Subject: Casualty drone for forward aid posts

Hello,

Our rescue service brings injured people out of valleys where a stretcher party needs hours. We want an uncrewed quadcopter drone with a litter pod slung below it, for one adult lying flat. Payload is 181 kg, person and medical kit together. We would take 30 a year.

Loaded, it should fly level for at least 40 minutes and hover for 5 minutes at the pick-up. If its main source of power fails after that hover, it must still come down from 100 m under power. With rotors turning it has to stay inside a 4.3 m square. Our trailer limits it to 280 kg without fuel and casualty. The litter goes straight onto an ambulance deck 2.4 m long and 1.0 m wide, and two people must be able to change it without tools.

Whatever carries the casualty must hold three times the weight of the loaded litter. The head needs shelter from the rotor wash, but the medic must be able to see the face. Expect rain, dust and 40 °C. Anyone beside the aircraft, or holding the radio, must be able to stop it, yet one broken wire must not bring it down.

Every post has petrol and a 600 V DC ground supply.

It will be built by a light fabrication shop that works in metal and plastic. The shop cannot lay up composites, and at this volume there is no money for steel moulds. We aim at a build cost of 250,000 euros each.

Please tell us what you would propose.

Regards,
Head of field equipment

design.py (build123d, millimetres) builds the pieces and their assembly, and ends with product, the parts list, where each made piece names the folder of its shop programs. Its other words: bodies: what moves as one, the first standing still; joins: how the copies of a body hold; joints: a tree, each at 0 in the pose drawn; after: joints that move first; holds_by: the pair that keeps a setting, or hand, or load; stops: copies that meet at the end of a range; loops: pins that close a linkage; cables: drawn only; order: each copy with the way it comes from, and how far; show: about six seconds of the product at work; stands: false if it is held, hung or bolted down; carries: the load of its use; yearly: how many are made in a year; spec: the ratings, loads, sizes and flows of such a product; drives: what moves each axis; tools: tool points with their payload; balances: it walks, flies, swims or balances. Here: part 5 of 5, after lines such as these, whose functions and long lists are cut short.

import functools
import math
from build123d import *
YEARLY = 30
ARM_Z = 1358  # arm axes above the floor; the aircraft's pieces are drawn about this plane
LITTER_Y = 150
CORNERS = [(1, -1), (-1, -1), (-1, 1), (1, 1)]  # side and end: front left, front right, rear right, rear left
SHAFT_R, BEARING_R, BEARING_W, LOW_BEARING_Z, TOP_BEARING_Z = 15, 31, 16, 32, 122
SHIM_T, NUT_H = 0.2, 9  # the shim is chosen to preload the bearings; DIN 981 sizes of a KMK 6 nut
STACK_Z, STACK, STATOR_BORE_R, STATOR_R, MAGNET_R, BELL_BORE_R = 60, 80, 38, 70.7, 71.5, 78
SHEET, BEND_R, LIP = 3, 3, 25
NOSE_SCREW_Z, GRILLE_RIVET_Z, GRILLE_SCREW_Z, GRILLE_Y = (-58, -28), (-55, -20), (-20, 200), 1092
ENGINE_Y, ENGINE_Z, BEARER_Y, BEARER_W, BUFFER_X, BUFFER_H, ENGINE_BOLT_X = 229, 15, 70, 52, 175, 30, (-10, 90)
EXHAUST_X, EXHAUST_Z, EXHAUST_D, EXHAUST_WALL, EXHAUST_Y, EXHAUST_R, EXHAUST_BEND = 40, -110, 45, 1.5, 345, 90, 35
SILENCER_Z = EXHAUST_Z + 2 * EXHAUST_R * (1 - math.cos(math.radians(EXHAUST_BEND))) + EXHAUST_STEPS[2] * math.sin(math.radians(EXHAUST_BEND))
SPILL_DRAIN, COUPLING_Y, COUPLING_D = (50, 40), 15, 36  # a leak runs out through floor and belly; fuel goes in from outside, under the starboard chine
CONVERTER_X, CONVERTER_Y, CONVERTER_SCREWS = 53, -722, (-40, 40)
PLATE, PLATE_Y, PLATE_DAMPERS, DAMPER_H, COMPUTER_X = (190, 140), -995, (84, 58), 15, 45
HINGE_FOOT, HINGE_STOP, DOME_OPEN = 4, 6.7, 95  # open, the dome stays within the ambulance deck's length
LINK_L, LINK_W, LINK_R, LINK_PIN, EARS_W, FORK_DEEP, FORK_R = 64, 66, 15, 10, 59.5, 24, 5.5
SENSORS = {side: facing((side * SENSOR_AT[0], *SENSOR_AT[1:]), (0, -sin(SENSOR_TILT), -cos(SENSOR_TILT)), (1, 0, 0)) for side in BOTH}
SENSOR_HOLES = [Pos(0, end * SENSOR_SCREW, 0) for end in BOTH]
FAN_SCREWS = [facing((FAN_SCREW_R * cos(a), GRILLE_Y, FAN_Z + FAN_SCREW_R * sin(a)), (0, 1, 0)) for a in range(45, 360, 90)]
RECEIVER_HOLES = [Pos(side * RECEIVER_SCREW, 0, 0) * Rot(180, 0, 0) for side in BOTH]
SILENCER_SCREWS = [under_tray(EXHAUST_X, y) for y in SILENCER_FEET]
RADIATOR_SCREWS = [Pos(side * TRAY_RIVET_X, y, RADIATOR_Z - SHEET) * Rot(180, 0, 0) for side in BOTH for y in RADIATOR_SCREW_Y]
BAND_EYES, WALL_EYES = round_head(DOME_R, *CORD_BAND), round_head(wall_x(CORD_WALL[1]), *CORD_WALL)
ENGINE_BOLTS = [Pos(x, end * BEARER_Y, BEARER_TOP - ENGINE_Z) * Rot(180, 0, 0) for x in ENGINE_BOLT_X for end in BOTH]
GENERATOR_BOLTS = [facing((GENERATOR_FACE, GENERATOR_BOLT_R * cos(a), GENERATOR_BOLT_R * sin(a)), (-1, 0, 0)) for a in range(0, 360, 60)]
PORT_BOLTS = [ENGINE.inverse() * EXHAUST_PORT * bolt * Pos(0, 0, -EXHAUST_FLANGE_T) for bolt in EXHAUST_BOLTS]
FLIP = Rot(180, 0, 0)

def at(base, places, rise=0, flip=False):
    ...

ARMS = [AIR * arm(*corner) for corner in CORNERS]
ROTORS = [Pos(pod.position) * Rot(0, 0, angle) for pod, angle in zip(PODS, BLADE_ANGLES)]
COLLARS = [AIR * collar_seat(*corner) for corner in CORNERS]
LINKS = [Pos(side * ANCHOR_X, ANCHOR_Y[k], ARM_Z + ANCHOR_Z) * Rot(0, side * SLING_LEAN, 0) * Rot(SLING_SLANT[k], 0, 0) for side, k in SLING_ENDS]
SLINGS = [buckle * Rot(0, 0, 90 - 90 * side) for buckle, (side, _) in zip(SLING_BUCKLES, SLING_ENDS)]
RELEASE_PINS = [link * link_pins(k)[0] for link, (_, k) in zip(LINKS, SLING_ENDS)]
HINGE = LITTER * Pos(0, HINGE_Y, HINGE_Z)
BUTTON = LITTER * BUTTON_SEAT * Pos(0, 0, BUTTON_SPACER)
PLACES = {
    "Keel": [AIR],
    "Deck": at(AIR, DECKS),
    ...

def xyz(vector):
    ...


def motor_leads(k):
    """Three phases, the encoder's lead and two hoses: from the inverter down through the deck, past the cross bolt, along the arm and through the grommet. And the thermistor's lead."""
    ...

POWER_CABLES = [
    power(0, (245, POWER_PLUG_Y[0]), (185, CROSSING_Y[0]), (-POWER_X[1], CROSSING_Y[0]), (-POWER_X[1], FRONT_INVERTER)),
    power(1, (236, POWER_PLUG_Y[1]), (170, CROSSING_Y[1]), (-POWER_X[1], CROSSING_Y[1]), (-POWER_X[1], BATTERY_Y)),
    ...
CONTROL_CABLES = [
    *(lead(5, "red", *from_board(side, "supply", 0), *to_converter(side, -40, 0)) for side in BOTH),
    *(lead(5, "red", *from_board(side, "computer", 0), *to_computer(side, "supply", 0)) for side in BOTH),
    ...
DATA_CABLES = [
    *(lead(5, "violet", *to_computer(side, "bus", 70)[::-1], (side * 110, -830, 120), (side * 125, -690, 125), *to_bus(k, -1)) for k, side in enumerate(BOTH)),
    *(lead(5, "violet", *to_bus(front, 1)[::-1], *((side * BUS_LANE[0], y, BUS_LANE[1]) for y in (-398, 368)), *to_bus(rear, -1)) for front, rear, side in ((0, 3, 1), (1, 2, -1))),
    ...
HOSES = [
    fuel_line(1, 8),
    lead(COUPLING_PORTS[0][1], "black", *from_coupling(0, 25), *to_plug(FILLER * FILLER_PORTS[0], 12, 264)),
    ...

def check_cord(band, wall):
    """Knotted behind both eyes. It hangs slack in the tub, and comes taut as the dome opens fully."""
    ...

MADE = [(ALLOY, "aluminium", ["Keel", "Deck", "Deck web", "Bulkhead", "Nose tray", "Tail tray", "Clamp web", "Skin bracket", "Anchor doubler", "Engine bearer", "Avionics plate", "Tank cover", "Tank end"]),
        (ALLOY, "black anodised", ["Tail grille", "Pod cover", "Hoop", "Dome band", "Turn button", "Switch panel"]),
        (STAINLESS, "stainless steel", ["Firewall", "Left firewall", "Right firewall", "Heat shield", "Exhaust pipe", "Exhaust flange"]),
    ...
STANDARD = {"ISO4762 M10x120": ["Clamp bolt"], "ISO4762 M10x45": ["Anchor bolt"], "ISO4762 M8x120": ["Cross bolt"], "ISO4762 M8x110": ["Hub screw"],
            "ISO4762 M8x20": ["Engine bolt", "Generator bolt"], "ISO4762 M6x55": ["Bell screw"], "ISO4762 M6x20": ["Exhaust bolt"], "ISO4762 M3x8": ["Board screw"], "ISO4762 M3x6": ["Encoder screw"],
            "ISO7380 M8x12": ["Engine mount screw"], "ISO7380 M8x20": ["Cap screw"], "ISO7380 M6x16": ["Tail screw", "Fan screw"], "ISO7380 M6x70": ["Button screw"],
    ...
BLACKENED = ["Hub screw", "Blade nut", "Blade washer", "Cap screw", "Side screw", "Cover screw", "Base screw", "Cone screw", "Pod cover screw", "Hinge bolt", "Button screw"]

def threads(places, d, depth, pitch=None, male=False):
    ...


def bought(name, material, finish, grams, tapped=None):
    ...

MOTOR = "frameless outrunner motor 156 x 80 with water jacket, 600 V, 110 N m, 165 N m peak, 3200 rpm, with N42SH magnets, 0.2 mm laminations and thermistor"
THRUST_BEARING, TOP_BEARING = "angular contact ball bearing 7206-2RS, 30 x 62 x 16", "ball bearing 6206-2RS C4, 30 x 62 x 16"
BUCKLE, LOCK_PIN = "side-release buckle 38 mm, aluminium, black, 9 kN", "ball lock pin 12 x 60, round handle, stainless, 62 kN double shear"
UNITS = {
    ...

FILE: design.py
    "Firewall seal": bought("self-adhesive fire seal, silicone sponge 16 x 6, 2 m, squeezed to 11.5", "silicone foam", "black rubber", 60),
    "Anchor bush": bought("polyurethane isolator bush 12 x 24 x 28, 90 Shore A", "polyurethane rubber", "black rubber", 11),
    "Engine mount": bought("silicone buffer mount 40 x 30 M8, two tapped holes", "silicone", "black rubber", 75, threads([Pos(0, 0, BUFFER_H), FLIP], 8, 10)),
    "Damper": bought("rubber buffer mount 15 x 15 M4, two tapped holes", "rubber NR", "black rubber", 6, threads([Pos(0, 0, DAMPER_H), FLIP], 4, 6)),
    "Engine": bought("rotary engine 750 cc, 100 kW, liquid-cooled, fuel-injected, with oil tank and two-lane 28 V control unit", "aluminium", "aluminium", 35000,
                     threads(PORT_BOLTS, 6, 16) + threads(ENGINE_BOLTS, 8, 20) + threads(GENERATOR_BOLTS, 8, 14)),
    "Generator": bought("axial-flux starter-generator 600 V 90 kW, self-ventilated, with splined shaft and flange", "aluminium", "dark grey paint", 14500),
    "Rectifier": bought("active rectifier 600 V 150 A, fan-cooled, with generator control and a fused 16 A outlet", "aluminium", "black anodised", 3800),
    "Contactor box": bought("fused distribution unit 600 V 400 A with lockable isolator, charging inlet, two 28 V contactors in parallel, precharge and insulation monitor", "aluminium", "aluminium", 4200),
    "Battery": bought("lithium battery 600 V 1.95 kWh, 115 A, in a metal case with protection, thermistors and fuse", "aluminium", "dark grey paint", 12000),
    "Inverter": bought("motor inverter 600 V, 70 A, 120 A peak, liquid-cooled, with RS-422 encoder input, sensorless fallback and CAN", "aluminium", "black anodised", 2000),
    "Converter": bought("isolated DC converter 600 V to 28 V, 400 W", "aluminium", "black anodised", 600, threads([Pos(0, y, 0) * FLIP for y in CONVERTER_SCREWS], 4, 12)),
    "Silencer": bought("insulated silencer 100 x 200, with a bellows inlet and clamp for 45 mm pipe", "stainless steel", "stainless steel", 1500, threads(at(Pos(), SILENCER_SCREWS, -SHEET), 6, 14)),
    "Radiator": bought("cooling pack 440 x 260: cores of 65 kW and 8 kW, header tank, two pumps and a thermostatic ducted fan, 600 V 6 kW", "aluminium", "black paint", 13000,
                       threads(at(Pos(), RADIATOR_SCREWS + FAN_SCREWS, -SHEET), 6, 14)),
    "Filler": bought("push-in tank unit with FKM seal: refuelling shut-off valve, roll-over vent, gauge, strainer and fuel pump 28 V 40 W", "acetal", "black plastic", 450),
    "Fuel coupling": bought("flush dry-break refuelling coupling M36x1.5 with vent outlet and FKM seals", "aluminium", "black anodised", 130, threads([Pos()], COUPLING_D, 20, 1.5, True)),
    "Coupling nut": bought("bulkhead nut M36x1.5", "aluminium", "black anodised", 11, threads([FLIP], COUPLING_D, 6, 1.5)),
    "Stop receiver": bought("two-channel radio stop receiver 28 V 2 W, 2 NC relay contacts, with internal aerial", "PC", "black plastic", 120, threads(RECEIVER_HOLES, 4, 12)),
    "Flight computer": bought("flight computer 28 V 8 W with inertial unit and barometer", "aluminium", "black anodised", 180),
    "Data link": bought("radio data link 5 V 4 W with internal aerial", "aluminium", "aluminium", 60),
    "Satellite antenna": bought("satellite navigation receiver 5 V 1 W with helix aerial and three-axis compass", "PC", "black plastic", 45),
    "Radar altimeter": bought("radar altimeter 5 V 2 W", "PC", "black plastic", 140, threads(SENSOR_HOLES, 4, 12)),
    "Camera": bought("landing camera 5 V 2 W", "aluminium", "black anodised", 130, threads(SENSOR_HOLES, 4, 12)),
    "Stop button": bought("emergency stop button 22 mm, 40 mm head, twist release, 2 NC", "PA6", "red plastic", 50, threads([Pos()], 22, 13, 1.5, True)),
    "Arming switch": bought("sealed key switch for a 22 mm hole, 2 NO, 28 V 5 A", "PA6", "black plastic", 50, threads([Pos()], 22, 13, 1.5, True)),
    "Switch nut": bought("panel nut M22x1.5", "PA6", "black plastic", 2, threads([FLIP], 22, 6, 1.5)),
    "Front arm tube": bought("carbon fibre tube 75 x 67, 1065 long", "carbon fibre", "#17181a plastic", 1470),
    "Rear arm tube": bought("carbon fibre tube 75 x 67, 1210 long", "carbon fibre", "#17181a plastic", 1670),
    "Stator": bought(MOTOR, "laminated silicon steel", "steel", 4500), "Winding": bought(MOTOR, "copper", "copper", 1100), "Magnet ring": bought(MOTOR, "steel ring with neodymium magnets", "nickel", 1700),
    "Thrust bearing outer": bought(THRUST_BEARING, "bearing steel", "steel", 130), "Thrust bearing inner": bought(THRUST_BEARING, "bearing steel", "steel", 70),
    "Top bearing outer": bought(TOP_BEARING, "bearing steel", "steel", 130), "Top bearing inner": bought(TOP_BEARING, "bearing steel", "steel", 70),
    "Shaft nut": bought("shaft nut KMK 6 with locking insert and grub screw, M30x1.5", "steel", "steel", 50, threads([FLIP], 2 * SHAFT_R, NUT_H, 1.5)),
    "Buckle socket": bought(BUCKLE, "aluminium", "black anodised", 35), "Buckle plug": bought(BUCKLE, "aluminium", "black anodised", 25),
    "Release pin": bought(LOCK_PIN, "stainless steel 304", "stainless steel", 75.8), "Release handle": bought(LOCK_PIN, "PA6", "black plastic", 11.5),
    "Release button": bought(LOCK_PIN, "aluminium", "black anodised", 1.48),
}
PIECES = {**{name: {"folder": name.lower().replace(" ", "_"), "material": material, "finish": finish} for material, finish, names in MADE for name in names},
          **{name: {"bought": size, **({"finish": "blackened steel"} if name in BLACKENED else {})} for size, names in STANDARD.items() for name in names}, **UNITS}


def share(name, k=0, of=1, count=None):
    """The copies of a piece that belong to the k-th of several like units."""
    count = count or len(PLACES[name]) // of
    return [f"{name}-{k * count + n + 1}" for n in range(count)]


def one(k, *names):
    return [f"{name}-{k + 1}" for name in names]


def joined(copies, to, how):
    return [[copy, to, how] for copy in copies]


def blades(k):
    return share(("Clockwise blade", "Anticlockwise blade")[k % 2], k // 2, count=3)


def tube(k):
    return f"{('Front', 'Rear')[k // 2]} arm tube-{k % 2 + 1}"


ROTOR_NAMES = ["front left rotor", "front right rotor", "rear right rotor", "rear left rotor"]
SLING_NAMES = ["front left sling", "rear left sling", "front right sling", "rear right sling"]
LINK_NAMES = [name.replace("sling", "link") for name in SLING_NAMES]
SLING_STRAPS, SLING_LINKS, LITTER_BUCKLES = ([f"{names[k]}-{n}" for n in (1, 2) for k in (0, 1)]
                                             for names in (("Front sling", "Rear sling"), ("Sling link", "Rear sling link"), ("Sling buckle", "Rear sling buckle")))
LONG_STRAPS = share("Long cover strap", count=3)
COVER_STRAPS = [*LONG_STRAPS, *share("Short cover strap", count=3)]
BODIES = {
    "frame": ["Keel-1"],
    **{name: [*one(k, "Rotor shaft", "Bearing spacer", "Bearing shim", "Shaft nut", "Magnet holder", "Encoder magnet", "Thrust bearing inner", "Top bearing inner", "Bell", "Magnet ring",
                   "Hub neck", "Hub spacer", "Hub cap", "Cap screw"),
              *blades(k), *(copy for part in ("Bell screw", "Hub plate", "Hub screw", "Blade bolt", "Blade washer", "Blade nut") for copy in share(part, k, 4))]
       for k, name in enumerate(ROTOR_NAMES)},
    **{name: [SLING_LINKS[k], *one(k, "Link pin", "Release pin", "Release handle", "Release button")] for k, name in enumerate(LINK_NAMES)},  # the button slides 4 in its handle
    **{name: [strap] for name, strap in zip(SLING_NAMES, SLING_STRAPS)},
    "litter": [*one(0, "Tub", "Handle cup", "Bed board", "Hinge fork", "Hinge pin", "Button spacer", "Button washer", "Button screw", "Button nut", "Mattress", "Head pad", "Thermal cover",
                    "Cover collar"),
               *(copy for part in ("Rim tube", "Dome rest", "Skid", "Skid bolt", "Bed washer", "Skid nut", "Strap rivet", "Belly rivet", "Hinge bolt", "Hinge nut", "Restraint", "Strap plate",
                                   "Buckle pin") for copy in share(part)),
               *LITTER_BUCKLES, *COVER_STRAPS, *share("Belly strap", count=2), *share("Buckle socket", count=6), *share("Buckle plug", count=6)],
    "dome": [*one(0, "Dome", "Dome band", "Hoop", "Hinge tongue"), *share("Tongue screw")],
    "latch": ["Turn button-1"],
}
INNER_TRANSITS, PADS = one(0, "Left transit", "Right transit", "Fuel transit"), share("Tank pad")
JOINS = [*joined(share("Keel nut") + share("Skin post"), "Keel-1", "press"), *joined(share("Grille nut"), "Tail grille-1", "press"), *joined(share("Board post"), "Nose tray-1", "press"),
         *joined(INNER_TRANSITS, "Firewall-1", "snap"), ["Power transit-1", "Left firewall-1", "snap"], ["Firewall seal-1", "Firewall-1", "glue"],
         [PADS[0], "Tank end-1", "glue"], [PADS[1], "Firewall-1", "glue"], *joined(PADS[2:8], "Tank cover-1", "glue"), *joined(PADS[8:] + share("Anchor doubler"), "Keel-1", "glue"),
         *joined(share("Spine nut plate") + share("Spine washer"), "Spine-1", "glue"),
         *joined(share("Grille washer"), "Tail grille-1", "glue"), *joined(share("Window"), "Canopy-1", "glue"), *joined(["Right nose-1", "Nose tip-1"], "Left nose-1", "glue"),
         ["Nose tip-1", "Right nose-1", "glue"], ["Exhaust flange-1", "Exhaust pipe-1", "weld"], ["Exhaust wrap-1", "Exhaust pipe-1", "tie"], ["Filler-1", "Fuel tank-1", "snap"],
         ["Rim tube-2", "Rim tube-1", "weld"], *joined([*share("Rim tube"), *share("Dome rest"), "Handle cup-1", "Bed board-1"], "Tub-1", "glue"),
         *joined(["Cover collar-1", *LONG_STRAPS], "Thermal cover-1", "sew"), *joined(["Dome band-1", "Hoop-1"], "Dome-1", "glue"), ["Hinge pin-1", "Hinge fork-1", "press"],
         *([strap, plate, "tie"] for strap, plate in zip(share("Restraint"), share("Strap plate"))),  # sewn loops
         # These stick by adhesive hook-and-loop pads, and peel off by hand
         *joined([*share("Flight computer"), "Data link-1", "Satellite antenna-1"], "Avionics plate-1", "glue"),
         ["Mattress-1", "Bed board-1", "glue"], ["Head pad-1", "Mattress-1", "glue"]]
for k, hand in enumerate(("Left", "Right")):
    JOINS += [*joined(share("Deck nut", k, 2), f"Deck-{2 * k + 2}", "press"), [f"Slot edging-{k + 1}", f"Deck-{2 * k + 2}", "snap"],
              *joined(share("Clamp nut plate", k, 2) + share("Cross nut plate", k, 2), f"Deck-{2 * k + 1}", "glue"),
              *joined(share("Nose nut plate", k, 2) + share("Nose washer", k, 2), f"{hand} nose-1", "glue"), *joined(share("Seam tab", k, 2), f"{hand} side-1", "glue"),
              [f"Hole plug-{k + 1}", f"{hand} tail-1", "snap"],
              *joined(share("Nose insert", k, 2), f"{hand} nose-1", "press")]  # melted in with a hot tip
for k in range(4):
    JOINS += [[*one(k, a, b), how] for a, b, how in (
        ("Anchor bush", "Sling anchor", "press"), ("Bracket nut", "Skin bracket", "press"), ("Arm socket", "Pod housing", "weld"), ("Stator", "Stator carrier", "glue"),
        ("Thrust bearing outer", "Stator carrier", "press"), ("Top bearing outer", "Stator carrier", "press"), ("Thrust bearing inner", "Rotor shaft", "press"),
        ("Top bearing inner", "Rotor shaft", "press"), ("Magnet ring", "Bell", "glue"), ("Magnet holder", "Rotor shaft", "glue"), ("Encoder magnet", "Magnet holder", "glue"),
        ("Lead grommet", "Pod housing", "glue"))]
    JOINS += [*joined(one(k, "Arm socket", "Root plug"), tube(k), "glue"), *joined(share("Encoder post", k, 4), f"Pod cover-{k + 1}", "press"),
              *joined(share("Anchor nut plate", k, 4), f"Anchor doubler-{k + 1}", "glue"), *joined(share("Buckle pin", k, 4), LITTER_BUCKLES[k], "press"), [f"Link pin-{k + 1}", SLING_LINKS[k], "press"],
              [f"Release pin-{k + 1}", SLING_LINKS[k], "snap"],  # its two balls lock behind the cheek until the button is pushed
              [f"Belly strap-{k % 2 + 1}", f"Buckle pin-{2 * k + 2}", "tie"]]  # a sewn loop round the pin

ABOVE, BELOW, AHEAD, ASTERN, PORT, STARBOARD = (0, 0, 1), (0, 0, -1), (0, -1, 0), (0, 1, 0), (1, 0, 0), (-1, 0, 0)


def bring(way, travel, *copies):
    return {"put": list(copies), "from": xyz(way), "travel": travel}


def first(copy):
    return {"put": [copy]}


def group(name, way, travel, *steps):
    return [{"group": name, "steps": list(steps)}, bring(way, travel, f"@{name}")]


def drive(name, k=0, of=1, travel=30, way=1):
    """Fasteners, each along its own axis; those that are parallel go in one step."""
    steps = {}
    for copy in share(name, k, of):
        axis = Plane(PLACES[name][int(copy.split("-")[-1]) - 1]).z_dir * way
        steps.setdefault(tuple(xyz(axis)), []).append(copy)
    return [bring(axis, travel, *copies) for axis, copies in steps.items()]


def threaded(*copies):
    """Webbing and cloth are led round their pins and bars, and then sewn to themselves or to the cover"""
    return [{"put": [copy], "in_place": "threaded"} for copy in copies]


def arm_steps(k):
    inward = -Plane(ARMS[k]).x_dir

    def lower(travel, *names):
        return bring(ABOVE, travel, *one(k, *names))

    def lift(travel, *names):
        return bring(BELOW, travel, *one(k, *names))

    # The leads and hoses are led out through the housing's slot before grommet and tube go on; a screw jack lets the bell down against its magnets' pull
    return group(f"arm {k + 1}", -inward, 420, first(f"Pod housing-{k + 1}"), bring(inward, 40, f"Arm socket-{k + 1}"),
                 *group(f"stator {k + 1}", BELOW, 260, first(f"Stator carrier-{k + 1}"), *drive("Stator key", k, 4), lower(110, "Stator", "Winding"),
                        lower(30, "Top bearing outer", "Top bearing inner"), lift(130, "Bearing spacer"), lift(60, "Bearing shim"), lift(50, "Thrust bearing outer", "Thrust bearing inner"),
                        lower(140, "Rotor shaft"), lift(40, "Shaft nut"), lift(30, "Magnet holder"), lift(20, "Encoder magnet")),
                 *drive("Base screw", k, 4), *drive("Lead grommet", k, 4, 80),
                 *group(f"tube {k + 1}", inward, 60, first(tube(k)), bring(inward, 60, f"Root plug-{k + 1}")), *drive("Socket rivet", k, 4),
                 *group(f"bell {k + 1}", ABOVE, 200, first(f"Bell-{k + 1}"), lift(90, "Magnet ring")), lower(100, "Hub neck"), *drive("Bell screw", k, 4, 110), lower(120, "Pod cone"),
                 *drive("Cone screw", k, 4),
                 *group(f"encoder {k + 1}", BELOW, 30, first(f"Pod cover-{k + 1}"), *drive("Encoder post", k, 4, way=-1), lower(20, "Encoder board"), *drive("Encoder screw", k, 4)),
                 *drive("Pod cover screw", k, 4))


def rotor_steps(k):
    low, high = share("Hub plate", k, 4)
    return [*group(f"rotor {k + 1}", ABOVE, 50, first(low), bring(ABOVE, 30, f"Hub spacer-{k + 1}"), bring(ABOVE, 30, *blades(k)), bring(ABOVE, 20, high),
                   *drive("Blade washer", k, 4), *drive("Blade bolt", k, 4, 70), *drive("Blade nut", k, 4)),
            *drive("Hub screw", k, 4, 120), bring(ABOVE, 20, f"Hub cap-{k + 1}"), *drive("Cap screw", k, 4)]


def root_steps(k):
    """Four clamp halves between two webs."""
    across, (near, far) = Plane(ARMS[k]).y_dir, share("Clamp web", k, 4)
    return group(f"root {k + 1}", BELOW, 220, first(near), bring(-across, 80, *share("Clamp half", k, 8), *share("Clamp half", k + 4, 8)), bring(-across, 80, far))


def shell_steps(shell_name, k, *more):
    out = Plane(COLLARS[k]).z_dir
    return group(shell_name.lower(), (CORNERS[k][0], 0, 0), 350, first(f"{shell_name}-1"), *more, bring(out, 20, f"Collar gasket-{k + 1}"), bring(out, 20, f"Collar-{k + 1}"), *drive("Collar screw", k, 4))


FRAME_STEPS = [
    first("Keel-1"), *drive("Keel nut"), *drive("Skin post", travel=15, way=-1), *drive("Anchor doubler"), *drive("Anchor nut plate"), bring(ABOVE, 330, *share("Bulkhead")),
    *(step for k in range(2) for step in group(f"upper deck {k + 1}", ABOVE, 110, first(f"Deck-{2 * k + 2}"), *drive("Deck nut", k, 2), *drive("Slot edging", k, 2))),
    *(step for k in range(4) for step in root_steps(k)),
    *(step for k in range(2) for step in group(f"lower deck {k + 1}", BELOW, 130, first(f"Deck-{2 * k + 1}"), *drive("Clamp nut plate", k, 2), *drive("Cross nut plate", k, 2))),
    bring(AHEAD, 30, "Deck web-1"), bring(ASTERN, 30, "Deck web-2"),
    *drive("Frame rivet"), *drive("Clamp washer"), *drive("Clamp bolt", travel=130),  # left slack until the arms are in, then drawn tight
    *(step for k in range(4) for step in group(f"anchor {k + 1}", (PORT, STARBOARD)[k // 2], 60, first(f"Sling anchor-{k + 1}"), *drive("Anchor bush", k, 4))), *drive("Anchor bolt", travel=60),
    *group("firewall", ABOVE, 330, first("Firewall-1"), bring(AHEAD, 30, *INNER_TRANSITS)), *drive("Firewall rivet"),
    *group("left firewall", PORT, 80, first("Left firewall-1"), bring(AHEAD, 30, "Power transit-1")), bring(STARBOARD, 80, "Right firewall-1"), *drive("Side firewall rivet"),
    *group("switches", PORT, 80, first("Switch panel-1"), bring(PORT, 60, "Stop button-1", "Arming switch-1"), *drive("Switch nut", travel=60)), *drive("Panel rivet"),
    *drive("Fuel coupling", travel=70), *drive("Coupling nut", travel=70)]
POWER_STEPS = [
    *drive("Engine mount", travel=320), *drive("Engine mount screw", 0, 2),
    *group("power plant", ABOVE, 480, first("Engine-1"), bring(STARBOARD, 30, "Generator-1"), *drive("Generator bolt"), bring(BELOW, 30, *share("Engine bearer")), *drive("Engine bolt")),
    *drive("Engine mount screw", 1, 2), bring(ASTERN, 30, "Heat shield-1"), *drive("Shield rivet"),
    *group("exhaust", ASTERN, 320, first("Exhaust pipe-1"), bring(AHEAD, 20, "Exhaust flange-1"), {"put": ["Exhaust wrap-1"], "in_place": "wound"}), *drive("Exhaust bolt"),
    bring(ASTERN, 300, "Tail tray-1"), bring(ASTERN, 260, "Silencer-1"), bring(ABOVE, 30, "Radiator-1"), *drive("Tail screw"),
    *group("grille", ASTERN, 70, first("Tail grille-1"), *drive("Grille nut"), *drive("Grille washer")), *drive("Fan screw"),
    bring(ABOVE, 320, *PADS[8:]), bring(AHEAD, 30, PADS[1]), {"put": ["Fuel tank-1"], "path": [[0, -2, 2], [0, 0, 500]]},
    *group("tank cover", ABOVE, 400, first("Tank cover-1"), *(step for k in range(2, 8) for step in drive("Tank pad", k, len(PADS))),
           *group("tank end", AHEAD, 40, first("Tank end-1"), bring(ASTERN, 30, PADS[0])), *drive("Tank rivet")), *drive("Tank cover screw"),
    bring(PORT, 40, "Contactor box-1", "Rectifier-1"), *drive("Box screw")]
NOSE_STEPS = [
    *group("avionics", AHEAD, 30, first("Nose tray-1"), *drive("Board post", way=-1), bring(ABOVE, 160, *share("Converter")), bring(STARBOARD, 30, "Stop receiver-1"),
           *drive("Avionics screw"), bring(ABOVE, 150, *share("Stop board")), *drive("Board screw"), *drive("Damper", travel=100), *drive("Damper screw", 0, 2), bring(ABOVE, 100, "Avionics plate-1"),
           *drive("Damper screw", 1, 2), bring(ABOVE, 100, *share("Flight computer"), "Data link-1", "Satellite antenna-1")),
    *(step for k in range(4) for step in group(f"bracket {k + 1}", ABOVE, 30, first(f"Skin bracket-{k + 1}"), *drive("Bracket nut", k, 4))), *drive("Tray rivet"),
    *group("nose", AHEAD, 60, first("Left nose-1"), bring(STARBOARD, 20, "Right nose-1"), bring(AHEAD, 20, "Nose tip-1"), *drive("Nose insert"), *drive("Nose nut plate"), *drive("Nose washer"),
           *({"put": [sensor], "path": [xyz(Plane(SENSORS[1]).z_dir * -8), [0, 80, 22], [0, 150, 0]]} for sensor in ("Radar altimeter-1", "Camera-1")), *drive("Sensor screw")),
    *drive("Nose screw", travel=100)]
ARM_STEPS = [
    *(step for k in range(4) for step in arm_steps(k)), *drive("Cross bolt", travel=130),
    *({"put": [f"Inverter-{k + 1}"], "path": [[0, 0, 30], [-40 * side, 0, 0], [0, 0, 300]]} for k, (side, _) in enumerate(CORNERS)), *drive("Inverter screw")]
SHELL_STEPS = [
    {"put": ["Firewall seal-1"], "in_place": "wound"}, *group("spine", ABOVE, 200, first("Spine-1"), *drive("Spine nut plate"), *drive("Spine washer")),
    *shell_steps("Left side", 0, *drive("Seam tab", 0, 2)), *shell_steps("Right side", 1, *drive("Seam tab", 1, 2)),
    *shell_steps("Right tail", 2, *drive("Hole plug", 1, 2)), *shell_steps("Left tail", 3, *drive("Hole plug", 0, 2)), *drive("Side screw")]
COVER_STEPS = [
    *({"put": [battery], "path": [[0, 0, 15], [0, -28, 0], [0, 0, 450]]} for battery in share("Battery")), *drive("Battery screw"), bring(ABOVE, 400, "Filler-1"),
    bring(ABOVE, 300, "Front cover-1"), *group("canopy", ABOVE, 160, first("Canopy-1"), bring(ABOVE, 30, *share("Window"))), *drive("Cover screw"), *(step for k in range(4) for step in rotor_steps(k))]

LITTER_STEPS = group(
    "litter", BELOW, 100, first("Tub-1"), *group("rim", BELOW, 280, first("Rim tube-1"), bring(ASTERN, 20, "Rim tube-2")), bring(AHEAD, 50, "Handle cup-1"),
    bring(ABOVE, 80, *share("Dome rest"), "Hinge fork-1"), *drive("Hinge bolt", travel=60), *drive("Hinge nut"),
    bring(ABOVE, 290, "Bed board-1"), bring(PORT, 40, *LITTER_BUCKLES[:2]), bring(STARBOARD, 40, *LITTER_BUCKLES[2:]), *drive("Buckle pin", travel=80),
    *threaded(*share("Belly strap", count=2)), *drive("Belly rivet"), bring(BELOW, 30, *share("Skid")), *drive("Skid bolt", travel=50), *drive("Bed washer"), *drive("Strap plate"), *drive("Skid nut"),
    bring(ABOVE, 300, "Mattress-1"), bring(ABOVE, 300, "Head pad-1"), bring(ABOVE, 60, *(f"Buckle {half}-{n}" for half in ("socket", "plug") for n in (4, 5, 6))), *threaded(*share("Restraint")),
    *group("dome", ABOVE, 80, first("Dome band-1"), bring(AHEAD, 20, "Hinge tongue-1"), *drive("Tongue screw"), bring(ABOVE, 40, "Dome-1"), bring(ASTERN, 50, "Hoop-1")), bring(PORT, 60, "Hinge pin-1"),
    *(bring(ABOVE, 20, copy) for copy in one(0, "Button spacer", "Button washer", "Turn button")), bring(ABOVE, 70, "Button screw-1"), bring(BELOW, 20, "Button nut-1"),
    bring(ABOVE, 150, "Thermal cover-1"), bring(ABOVE, 40, *(f"Buckle {half}-{n}" for half in ("socket", "plug") for n in (1, 2, 3))),
    *threaded("Cover collar-1", *COVER_STRAPS), *drive("Strap rivet"))
SLING_STEPS = [*(step for k in range(4) for step in group(f"link {k + 1}", -Plane(RELEASE_PINS[k]).z_dir, 50, first(SLING_LINKS[k]), *drive("Link pin", k, 4, 80))),
               *(bring(AHEAD, 90, *one(k, "Release pin", "Release handle", "Release button")) for k in range(4)), *LITTER_STEPS, *threaded(*SLING_STRAPS)]
SWING, PAYLOAD_KG = 15, 181


def buckle_bar(k):
    return xyz(SLINGS[k].position)


product = {
    "name": "Hybrid casualty-evacuation quadcopter with slung litter",
    "yearly": YEARLY,
    "pieces": PIECES,
    "bodies": BODIES,
    "joins": JOINS,
    "joints": [*({"name": name, "type": "hinge", "on": "frame", "moves": name, "at": xyz((rotor * Pos(0, 0, STACK_Z)).position), "axis": [0, 0, 1]} for name, rotor in zip(ROTOR_NAMES, ROTORS)),
               *({"name": name, "type": "hinge", "on": "frame", "moves": name, "at": xyz(link.position), "axis": [0, 1, 0], "range": [-SWING, SWING], "holds_by": "load"} for name, link in zip(LINK_NAMES, LINKS)),
               *({"name": name, "type": "hinge", "on": on, "moves": name, "at": xyz((link * Pos(0, 0, -LINK_L)).position), "axis": [0, 1, 0], "range": [-SWING, SWING], "holds_by": "load"}
                 for name, on, link in zip(SLING_NAMES, LINK_NAMES, LINKS)),
               {"name": "litter", "type": "hinge", "on": SLING_NAMES[0], "moves": "litter", "at": buckle_bar(0), "axis": [0, 1, 0], "range": [-SWING, SWING], "holds_by": "load"},
               {"name": "latch", "type": "hinge", "on": "litter", "moves": "latch", "at": xyz(BUTTON.position), "axis": [0, 0, 1], "holds_by": ["Button washer-1", "Turn button-1"]},
               {"name": "dome", "type": "hinge", "on": "litter", "moves": "dome", "at": xyz(HINGE.position), "axis": [1, 0, 0], "range": [0, DOME_OPEN], "after": {"latch": 90}, "holds_by": "hand"}],
    "loops": [{"between": [SLING_NAMES[k], "litter"], "at": buckle_bar(k), "axis": [0, 1, 0]} for k in (1, 2, 3)],
    # The dome's true stop is its two check cords, which come taut just before the tongue meets the fork and take the hand's force
    "stops": [{"joint": "dome", "at": 0, "between": ["Dome band-1", "Dome rest-1"]}, {"joint": "dome", "at": DOME_OPEN, "between": ["Hinge tongue-1", "Hinge fork-1"]}],
    "drives": [{"joint": name, "by": one(k, "Stator", "Magnet ring"), "rated": 110, "peak": 165, "speed": 3200 * 6, "brake": False} for k, name in enumerate(ROTOR_NAMES)],
    "tools": [{"on": "Tub-1", "at": [0, LITTER_Y, 150], "payload_kg": PAYLOAD_KG}],
    "balances": True,  # it flies, and has no legs
    # Rails. 600 V: two batteries (115 A each) and the generator's rectifier (150 A) meet in the contactor box. Its isolator, worked from outside, cuts off all three for refuelling
    #   and parking. Each by its own fuse and cable, it feeds the four inverters (46 A each in hover, 100 A at peak, behind the contactors) and the two converters (1 A each).
    #   The rectifier feeds the cooling pack's fan and pumps (10 A). Cables of 18 hold 2 x 16 mm2, those of 25 hold 2 x 35 mm2, or 3 x 25 mm2 from the generator.
    #   The generator's 90 kW carry loaded level flight (82 to 88 kW) and recharge with the rest. Hover takes 117 kW: the batteries add theirs for seven minutes. If the engine stops after five, they bring it down alone from 80 m only, not from the 100 m asked for.
    # 28 V, two separate channels of 14 A: each converter, through the fuses of its own stop board, feeds one flight computer (0.5 A), one contactor's coil (1 A),
    #   one lane of the engine's control unit with the fuel pump (4 A), and one channel of the stop receiver.
    # 5 V, 2 A: from the flight computers to the data link, satellite receiver with its compass, altimeter and camera; 5 V, 0.2 A from each inverter to its encoder board.
    # Motors: three 6 mm phase leads from each inverter through its arm (70 A, 120 A peak). Encoder (RS-422) and winding thermistor: one 5 mm lead beside them. No brakes.
    # Commands: a CAN ring from one flight computer through the four inverters to the other; engine and contactor box through the stop boards, and on to the rectifier.
    # Stop: in each channel, a contact each of radio receiver, key and button in series feeds that channel's contactor and engine lane. Any of the three opens both channels,
    #   and cuts rotors, ignition and fuel; one broken wire, contact or fuse opens one channel only, and the other flies on.
    # Coolant: the engine's own pump drives its loop through the large core. On each side a pump of the pack feeds both inverters, and through them the motors' jackets (1.5 kW each).
    "cables": [*(cable for k in range(4) for cable in motor_leads(k)), *POWER_CABLES, *CONTROL_CABLES, *DATA_CABLES, *HOSES, *map(check_cord, BAND_EYES, WALL_EYES)],
    "order": [*FRAME_STEPS, *POWER_STEPS, *NOSE_STEPS, *SHELL_STEPS, *ARM_STEPS, *COVER_STEPS, *SLING_STEPS],
    "show": [{"move": {"latch": 90}, "seconds": 0.4}, {"move": {"dome": 70}, "seconds": 0.8}, {"move": {"dome": 0}, "seconds": 0.8}, {"move": {"latch": 0}, "seconds": 0.4},
             *({"move": {LINK_NAMES[0]: swing, **dict.fromkeys(SLING_NAMES, 0), **{name: (-1, 1)[k % 2] * 720 * turn for k, name in enumerate(ROTOR_NAMES)}}, "seconds": 1.3, "steady": True}
               for turn, swing in enumerate((6, -6, 0), 1))],
    "carries": [{"on": ["Mattress-1"], "newtons": round(PAYLOAD_KG * 9.81)}],
    "spec": {"grams": 250000, "volts": 600,
             "flows": [{"of": "exhaust gas", "in": [EXHAUST_X, EXHAUST_Y - 8, ARM_Z + EXHAUST_Z], "out": [EXHAUST_X, GRILLE_Y, round(ARM_Z + SILENCER_Z, 1)], "bore": 40}]},
    "stands": False,
}
